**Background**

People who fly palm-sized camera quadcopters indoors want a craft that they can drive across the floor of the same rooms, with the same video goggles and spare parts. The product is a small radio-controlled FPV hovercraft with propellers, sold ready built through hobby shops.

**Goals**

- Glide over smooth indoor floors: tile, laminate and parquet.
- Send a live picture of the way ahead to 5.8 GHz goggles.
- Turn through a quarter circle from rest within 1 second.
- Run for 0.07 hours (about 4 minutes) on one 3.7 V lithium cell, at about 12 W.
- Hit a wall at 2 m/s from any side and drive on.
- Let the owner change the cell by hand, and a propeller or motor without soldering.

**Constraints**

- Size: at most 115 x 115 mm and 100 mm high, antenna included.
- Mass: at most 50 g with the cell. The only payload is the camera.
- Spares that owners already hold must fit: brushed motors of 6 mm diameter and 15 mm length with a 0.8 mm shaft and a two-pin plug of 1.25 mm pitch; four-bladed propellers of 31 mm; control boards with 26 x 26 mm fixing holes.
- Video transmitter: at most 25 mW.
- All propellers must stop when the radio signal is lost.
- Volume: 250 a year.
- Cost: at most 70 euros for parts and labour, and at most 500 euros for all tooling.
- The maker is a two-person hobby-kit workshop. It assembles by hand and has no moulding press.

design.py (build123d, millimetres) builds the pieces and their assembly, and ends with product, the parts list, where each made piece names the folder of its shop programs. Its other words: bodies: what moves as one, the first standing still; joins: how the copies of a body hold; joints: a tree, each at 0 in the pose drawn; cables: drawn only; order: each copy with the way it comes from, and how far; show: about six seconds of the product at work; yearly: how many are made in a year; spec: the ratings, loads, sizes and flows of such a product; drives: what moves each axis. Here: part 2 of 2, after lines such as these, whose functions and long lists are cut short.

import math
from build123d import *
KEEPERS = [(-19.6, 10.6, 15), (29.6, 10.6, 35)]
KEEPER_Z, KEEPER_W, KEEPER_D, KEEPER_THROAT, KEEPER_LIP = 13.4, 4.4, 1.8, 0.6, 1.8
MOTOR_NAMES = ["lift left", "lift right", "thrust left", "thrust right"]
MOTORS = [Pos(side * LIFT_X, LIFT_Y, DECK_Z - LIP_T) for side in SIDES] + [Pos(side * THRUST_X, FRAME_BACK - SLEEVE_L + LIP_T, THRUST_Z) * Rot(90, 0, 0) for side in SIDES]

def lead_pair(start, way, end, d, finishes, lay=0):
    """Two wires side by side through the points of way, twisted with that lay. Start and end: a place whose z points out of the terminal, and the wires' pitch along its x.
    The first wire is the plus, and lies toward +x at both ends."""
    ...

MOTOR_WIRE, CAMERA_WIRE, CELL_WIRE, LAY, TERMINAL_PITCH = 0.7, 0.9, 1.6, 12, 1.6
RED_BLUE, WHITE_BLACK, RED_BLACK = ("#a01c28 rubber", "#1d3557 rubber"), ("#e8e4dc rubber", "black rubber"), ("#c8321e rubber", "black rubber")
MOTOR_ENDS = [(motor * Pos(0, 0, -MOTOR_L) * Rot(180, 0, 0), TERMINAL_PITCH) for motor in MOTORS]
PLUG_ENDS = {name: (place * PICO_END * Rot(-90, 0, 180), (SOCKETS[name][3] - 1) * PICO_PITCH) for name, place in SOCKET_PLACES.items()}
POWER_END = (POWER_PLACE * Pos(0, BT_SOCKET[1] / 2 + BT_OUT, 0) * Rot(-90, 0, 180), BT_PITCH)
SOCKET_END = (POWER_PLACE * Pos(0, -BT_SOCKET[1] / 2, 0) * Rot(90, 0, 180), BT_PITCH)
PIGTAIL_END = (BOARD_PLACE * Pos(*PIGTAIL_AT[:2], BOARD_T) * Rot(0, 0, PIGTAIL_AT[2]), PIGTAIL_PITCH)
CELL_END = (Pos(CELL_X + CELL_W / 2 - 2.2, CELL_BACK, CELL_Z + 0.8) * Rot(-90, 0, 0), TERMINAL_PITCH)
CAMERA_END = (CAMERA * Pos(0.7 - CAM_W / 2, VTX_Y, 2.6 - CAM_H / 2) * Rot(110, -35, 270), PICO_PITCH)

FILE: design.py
MOTOR_WAYS = [
    # The lift leads pass their keepers and round the board's side corners
    [(-22.8, -8.4, 3.4), (-22.3, -5.4, 5.2), (-22.6, -2.2, 8.2), (-21.4, 2.6, 10.6), (-19.2, 7.0, 12.7), (*KEEPERS[0][:2], KEEPER_Z),
     (-21.6, 14.6, 13.1), (-23.4, 19.0, 12.2), (-23.2, 23.8, 10.4), (-20.4, 27.0, 9.2)],
    [(23.6, -8.6, 3.6), (26.2, -4.8, 4.4), (30.2, -0.2, 6.6), (33.0, 4.2, 10.4), (31.8, 7.4, 13.1), (*KEEPERS[1][:2], KEEPER_Z),
     (25.4, 15.0, 13.2), (23.6, 18.8, 12.4), (23.0, 23.8, 10.6), (20.4, 27.0, 9.2)],
    # The thrust leads run down behind the legs, through the notches and round the board's rear edges
    [(-22.4, 33.4, 36.2), (-21.2, 31.2, 31.8), (-17.8, 27.8, 27.4), (-13.6, 25.6, 24.4), (-9.6, 24.6, 21.8),
     (-8.6, 25.4, 18.0), (-7.6, 29.2, 16.6), (-7.4, 33.8, 16.0), (-10.0, 38.0, 13.6), (-10.6, 37.8, 10.2)],
    [(21.0, 33.8, 37.0), (18.4, 32.0, 34.8), (16.0, 28.8, 32.6), (13.0, 26.6, 30.2), (10.0, 25.0, 26.2), (8.2, 24.4, 21.6),
     (7.2, 25.2, 18.2), (6.0, 29.0, 16.6), (7.4, 34.2, 16.0), (10.4, 38.0, 13.6), (10.6, 37.4, 10.0)],
]
CAMERA_WAY = [(-8.4, 27.0, 26.0), (-8.2, 24.6, 22.2), (-7.4, 24.8, 16.8), (-11.6, 26.6, 14.6), (-16.0, 32.6, 15.4), (-16.2, 34.0, 10.4)]
CELL_WAY = [(3.8, 2.0, 8.2), (5.0, 10.2, 6.6), (10.0, 17.0, 5.8), (17.2, 20.8, 6.4)]
PIGTAIL_WAY = [(11.4, 28.4, 15.8), (19.6, 29.8, 18.4), (30.8, 29.2, 18.4), (38.8, 26.6, 16.4), (39.0, 23.4, 10.6)]

# Rails
#   VBAT 3.7 V, 3.3 A cruising, 8.3 A peak: cell, 22 AWG lead, BT2.0 pair, 22 AWG pigtail to J1, the board's plane. Unplugging it is the only isolation.
#   3.0 V, 30 mA: regulator U4 from VBAT, for processor U1, gyro U2, receiver U3 and the blue lamp D5, all on the board.
# Loads
#   Lift left, lift right, thrust left, thrust right: 2 A each at full throttle from VBAT, switched by Q1 to Q4 (CSD16327Q3, 25 V) with flyback diodes D1 to D4;
#   twisted 28 AWG pairs to J2 to J5, red and blue for clockwise, white and black for anticlockwise. No brakes, no encoders.
#   The plugs are those that the motors are sold with: a two-pin PicoBlade on 28 AWG bears 2 A.
#   A blocked motor (0.46 ohm, and 0.22 in cell, leads, switch and fuse) draws 5.4 A, which its resettable fuse, F1 to F4 (2 A hold, 4 A trip), ends in a few seconds.
#   Camera and transmitter: 0.25 A from VBAT, red to pin 1 and black to pin 3 of J6.
# Stop: on disarming, loss of signal or a low cell (divider R1, R2) the firmware, which is no part of this design, ends the pulses;
#   pull-downs hold the switches off. It ramps each start over 0.1 s, holds all four motors at 90% after 3 s of full throttle, and binds to the handset at power-up. Any other short is cut by the cell's own protection.
cables = [
    *[wire for name, start, way, colours in zip(MOTOR_NAMES, MOTOR_ENDS, MOTOR_WAYS, (RED_BLUE, WHITE_BLACK, WHITE_BLACK, RED_BLUE))
      for wire in lead_pair(start, way, PLUG_ENDS[name], MOTOR_WIRE, colours, LAY)],
    *lead_pair(CAMERA_END, CAMERA_WAY, PLUG_ENDS["camera"], CAMERA_WIRE, RED_BLACK),
    *lead_pair(CELL_END, CELL_WAY, POWER_END, CELL_WIRE, RED_BLACK),
    *lead_pair(PIGTAIL_END, PIGTAIL_WAY, SOCKET_END, CELL_WIRE, RED_BLACK),
]

MOTOR = "coreless DC motor 0615, 3.7 V, 60000 rpm, 2 A peak, 0.8 mm shaft"
FPV = "FPV camera and 5.8 GHz 25 mW transmitter VM275T with dipole, 2.9-5.5 V 0.25 A, 120 degree lens"
# Hobby cells of this size are mostly sold bare; this one must be ordered with protection. Its thermistor has no lead out
LIPO = "LiPo cell 701438, 7 x 14 x 40 overall, 3.7 V 260 mAh 30C, 60C burst, with 10 A protection circuit and thermistor"
WHITE, RED = "#f2f2f4 plastic", "#dc1f2b plastic"


def bought(name, material, finish, grams):
    return {"bought": name, "material": material, "finish": finish, "grams": grams}


def stator(n):
    return [f"Motor {part}-{n}" for part in ("can", "bearing tube", "magnet", "end cap")] + [f"Motor {part}-{2 * n - k}" for part in ("bush", "brush") for k in (1, 0)]


def rotor(n):
    return [f"Motor {part}-{n}" for part in ("shaft", "winding", "commutator")]


def copies(name, count):
    return [f"{name}-{n}" for n in range(1, count + 1)]


PROPELLER_COPIES = ["Propeller CW-1", "Propeller CCW-1", "Propeller CCW-2", "Propeller CW-2"]
CAMERA_COPIES = ["Camera lens holder-1", "Camera lens-1", "Camera glass-1", "Camera board-1", "Camera header-1", *copies("Camera solder joint", 5), "Transmitter board-1",
                 "Transmitter shield-1", *copies("Camera switch", 2), *copies("Camera button", 2), "Antenna plug-1", "Antenna coax-1", "Antenna balun-1", "Antenna sleeve-1"]
BOARD_SOCKETS = [*copies("Socket", 4), "Camera socket-1"]
MOTOR_AXES = [(0, 0, 1), (0, 0, 1), (0, -1, 0), (0, -1, 0)]
SPIN = [-1, 1, 1, -1]  # anticlockwise is positive, seen from the hub's tip
BELOW, ABOVE, BEHIND = [0, 0, -1], [0, 0, 1], [0, 1, 0]


def spun(*turns):
    """The four propellers after so many turns each, the way they run."""
    return {name: 360 * way * n for name, way, n in zip(MOTOR_NAMES, SPIN, turns) if n}


product = {
    "name": "Round FPV hovercraft",
    "yearly": 250,
    "pieces": {
        "Hull": {"folder": "hull", "material": "PETG", "finish": WHITE},
        "Thrust frame": {"folder": "thrust_frame", "material": "PETG", "finish": WHITE},
        "Camera cradle": {"folder": "camera_cradle", "material": "PETG", "finish": WHITE},
        "Cell clip": {"folder": "cell_clip", "material": "PETG", "finish": WHITE},
        "Cell pad": {"folder": "cell_pad", "material": "foam", "finish": "black foam"},
        "Bumper": {"folder": "bumper", "material": "foam", "finish": "black foam"},
        "Control board": {"folder": "control_board", "material": "FR4", "finish": "green"},
        "Propeller CW": bought("whoop propeller 31 mm, four blades, for 0.8 mm shaft, clockwise", "PP", RED, 0.3),
        "Propeller CCW": bought("whoop propeller 31 mm, four blades, for 0.8 mm shaft, anticlockwise", "PP", RED, 0.3),
        "Motor can": bought(MOTOR, "steel DC01", "nickel", 0.55),
        "Motor bearing tube": bought(MOTOR, "brass C360", "brass", 0.1),
        "Motor bush": bought(MOTOR, "sintered bronze", "bronze", 0.01),
        "Motor magnet": bought(MOTOR, "NdFeB", "dark grey paint", 0.68),
        "Motor end cap": bought(MOTOR, "PA6", "black plastic", 0.04),
        "Motor brush": bought(MOTOR, "phosphor bronze", "gold", 0.002),
        "Motor shaft": bought(MOTOR, "stainless steel 420", "stainless steel", 0.07),
        "Motor winding": bought(MOTOR, "copper", "copper", 0.26),
        "Motor commutator": bought(MOTOR, "PA6", "brass", 0.03),
        "Camera lens": bought(FPV, "ABS", "#17171a plastic", 0.7),
        "Camera glass": bought(FPV, "glass", "#2c2238 plastic", 0.05),
        "Camera lens holder": bought(FPV, "ABS", "#17171a plastic", 0.25),
        "Camera board": bought(FPV, "FR4", "#201f22 paint", 0.55),
        "Camera header": bought(FPV, "brass C260", "#201f22 plastic", 0.1),
        "Camera solder joint": bought(FPV, "tin", "tin", 0.004),
        "Transmitter board": bought(FPV, "FR4", "#201f22 paint", 0.7),
        "Transmitter shield": bought(FPV, "nickel silver", "nickel", 0.2),
        "Camera switch": bought(FPV, "stainless steel 304", "nickel", 0.03),
        "Camera button": bought(FPV, "PA6", "black plastic", 0.003),
        "Antenna plug": bought(FPV, "brass C260", "gold", 0.06),
        "Antenna coax": bought(FPV, "copper", "#1c1a1a plastic", 0.15),
        "Antenna balun": bought(FPV, "brass C260", "brass", 0.25),
        "Antenna sleeve": bought(FPV, "HDPE", "#262426 rubber", 0.2),
        "Socket": bought("Molex PicoBlade 53048-0210 side-entry socket, 2 pins 1.25 mm", "PA6", "#ece6d2 plastic", 0.08),
        "Plug": bought("Molex PicoBlade 51021-0200 plug, 2 pins 1.25 mm", "PA6", "#f4f1e6 plastic", 0.05),
        "Camera socket": bought("Molex PicoBlade 53048-0310 side-entry socket, 3 pins 1.25 mm", "PA6", "#ece6d2 plastic", 0.1),
        "Camera plug": bought("Molex PicoBlade 51021-0300 plug, 3 pins 1.25 mm", "PA6", "#f4f1e6 plastic", 0.06),
        "Power socket": bought("BT2.0 cable socket on a 22 AWG pigtail, 2 pins, 9 A", "PA6", "#ece6d2 plastic", 0.25),
        "Power plug": bought("BT2.0 plug, 2 pins, 9 A", "PA6", "#f4f1e6 plastic", 0.2),
        "Grommet": bought("silicone grommet for whoop boards, 4 x 2.4", "silicone", "#3a3a3c rubber", 0.02),
        "Board screw": {"bought": "TAPPING 1.4x6"},
        "Frame screw": {"bought": "TAPPING 1.4x5"},
        "Cell": bought(LIPO, "aluminium 3003-H14", "aluminium", 6.5),
        "Cell head": bought(LIPO, "PET", "#15151a plastic", 0.5),
    },
    "bodies": {"hull": ["Hull-1"], **{f"{name} rotor": rotor(n) + [PROPELLER_COPIES[n - 1]] for n, name in enumerate(MOTOR_NAMES, 1)}},
    "joins": [
        # The split sleeves are springs that bend open on the cans, at 0.5% strain; they are no solid press fits
        *[[f"Motor can-{n}", "Hull-1" if n < 3 else "Thrust frame-1", "press"] for n in range(1, 5)],
        *[[name, f"Motor shaft-{n}", "press"] for n, name in enumerate(PROPELLER_COPIES, 1)],
        ["Camera lens holder-1", "Camera cradle-1", "snap"],
        *[[name, "Control board-1", "solder"] for name in BOARD_SOCKETS],
        ["Power socket-1", "Hull-1", "snap"],
        # Plugs hold by their sprung contacts and friction bumps, and pull out by hand
        *[[f"Plug-{n}", f"Socket-{n}", "press"] for n in range(1, 5)],
        ["Camera plug-1", "Camera socket-1", "press"],
        ["Power plug-1", "Power socket-1", "press"],
        # The camera and the cell as their makers sell them
        *[[a, b, "solder"] for a, b in (("Camera header-1", "Camera board-1"), ("Camera header-1", "Transmitter board-1"), ("Transmitter shield-1", "Transmitter board-1"),
                                        ("Camera switch-1", "Camera board-1"), ("Camera switch-2", "Transmitter board-1"), ("Antenna balun-1", "Antenna coax-1"))],
        *[[name, "Camera board-1", "solder"] for name in copies("Camera solder joint", 5)],
        ["Antenna plug-1", "Transmitter board-1", "solder"],
        ["Antenna coax-1", "Antenna plug-1", "solder"],
        ["Antenna sleeve-1", "Antenna balun-1", "press"],  # shrunk on by heat
        ["Camera lens holder-1", "Camera board-1", "glue"],
        ["Camera glass-1", "Camera lens-1", "glue"],
        ["Camera lens-1", "Camera lens holder-1", "glue"],  # screwed in to focus, then locked with glue
        ["Cell head-1", "Cell-1", "glue"],
        ["Cell pad-1", "Hull-1", "glue"],
        ["Bumper-1", "Hull-1", "glue"],
        ["Cell clip-1", "Hull-1", "snap"],
    ],
    "joints": [{"name": name, "type": "hinge", "on": "hull", "moves": f"{name} rotor", "at": list(motor.position), "axis": axis}
               for name, motor, axis in zip(MOTOR_NAMES, MOTORS, MOTOR_AXES)],
    # Direct drive, 0.59 mN m an ampere: 0.6 A rated, 2 A and 45000 rpm at full throttle.
    "drives": [{"joint": name, "by": [f"Motor can-{n}", f"Motor shaft-{n}"], "rated": 0.00035, "peak": 0.0011, "speed": 270000} for n, name in enumerate(MOTOR_NAMES, 1)],
    "cables": cables,
    # The slim struts and legs take no pushing: back each sleeve while its motor goes in, and each motor while its propeller goes on
    "order": [
        {"put": ["Hull-1"]},
        {"put": ["Bumper-1"], "from": BELOW, "travel": 22},
        {"put": stator(1) + rotor(1), "from": BELOW, "travel": 28},
        {"put": stator(2) + rotor(2), "from": BELOW, "travel": 28},
        {"group": "thrust unit", "steps": [
            {"put": ["Thrust frame-1"]},
            {"put": stator(3) + rotor(3), "from": BEHIND, "travel": 15},
            {"put": stator(4) + rotor(4), "from": BEHIND, "travel": 15}]},
        {"group": "camera", "steps": [
            {"put": ["Camera cradle-1"]},
            {"put": CAMERA_COPIES, "from": ABOVE, "travel": 12}]},
        # The three plugs go down through the empty slot first, and their leads lie back in the notches
        {"put": ["@thrust unit"], "from": ABOVE, "travel": 15},
        {"put": ["@camera"], "path": [[0, 0, 4.4], [0, 16, 0]]},
        {"put": copies("Frame screw", 3), "from": BELOW, "travel": 22},
        {"group": "board", "steps": [
            {"put": ["Control board-1"]},
            {"put": BOARD_SOCKETS, "from": BELOW, "travel": 8},
            {"put": copies("Grommet", 4), "from": ABOVE, "travel": 6}]},
        {"put": ["@board"], "from": BELOW, "travel": 20},
        {"put": copies("Board screw", 4), "from": BELOW, "travel": 20},
        {"put": ["Plug-1", "Plug-3", "Camera plug-1"], "path": [[-2.5, 2.5, 0], [0, 0, -12]]},
        {"put": ["Plug-2", "Plug-4"], "path": [[2.5, 2.5, 0], [0, 0, -12]]},
        {"put": PROPELLER_COPIES[:2], "from": ABOVE, "travel": 12},
        {"put": PROPELLER_COPIES[2:], "from": [0, -1, 0], "travel": 12},
        {"put": ["Cell pad-1"], "from": BELOW, "travel": 14},
        {"put": ["Cell-1", "Cell head-1"], "path": [[0, 0, -3], [0, 0.6, -1], [0, 0, -12]]},
        {"put": ["Cell clip-1"], "from": BELOW, "travel": 20},
        {"group": "power pair", "steps": [
            {"put": ["Power socket-1"]},
            {"put": ["Power plug-1"], "from": [-1, 0, 0], "travel": 6}]},
        {"put": ["@power pair"], "from": BELOW, "travel": 14},
    ],
    "show": [
        {"light": True, "seconds": 0.4},
        {"move": spun(2, 2, 0, 0), "seconds": 1.2},
        {"move": spun(6, 6, 3, 3), "seconds": 1.4, "steady": True},
        {"move": spun(9, 9, 6, 3.5), "seconds": 1.1, "steady": True},
        {"move": spun(12, 12, 6.5, 6.5), "seconds": 1.1, "steady": True},
        {"move": spun(15, 15, 9, 9), "seconds": 1.1, "steady": True},
    ],
    "spec": {"grams": 40, "size": [112, 112, 86], "volts": 3.7, "watts": 12, "run_hours": 0.07,
             "loads": [*[{"on": f"Motor can-{n}", "newtons": 3.5, "way": [0, -1, 0]} for n in range(1, 5)],
                       *[{"on": "Camera lens holder-1", "newtons": 5.5, "way": way} for way in ([0, -1, 0], [1, 0, 0])],
                       {"on": "Camera button-2", "newtons": 2.6, "way": BELOW},
                       {"on": "Cell-1", "newtons": 12, "way": [1, 0, 0]}]},
}
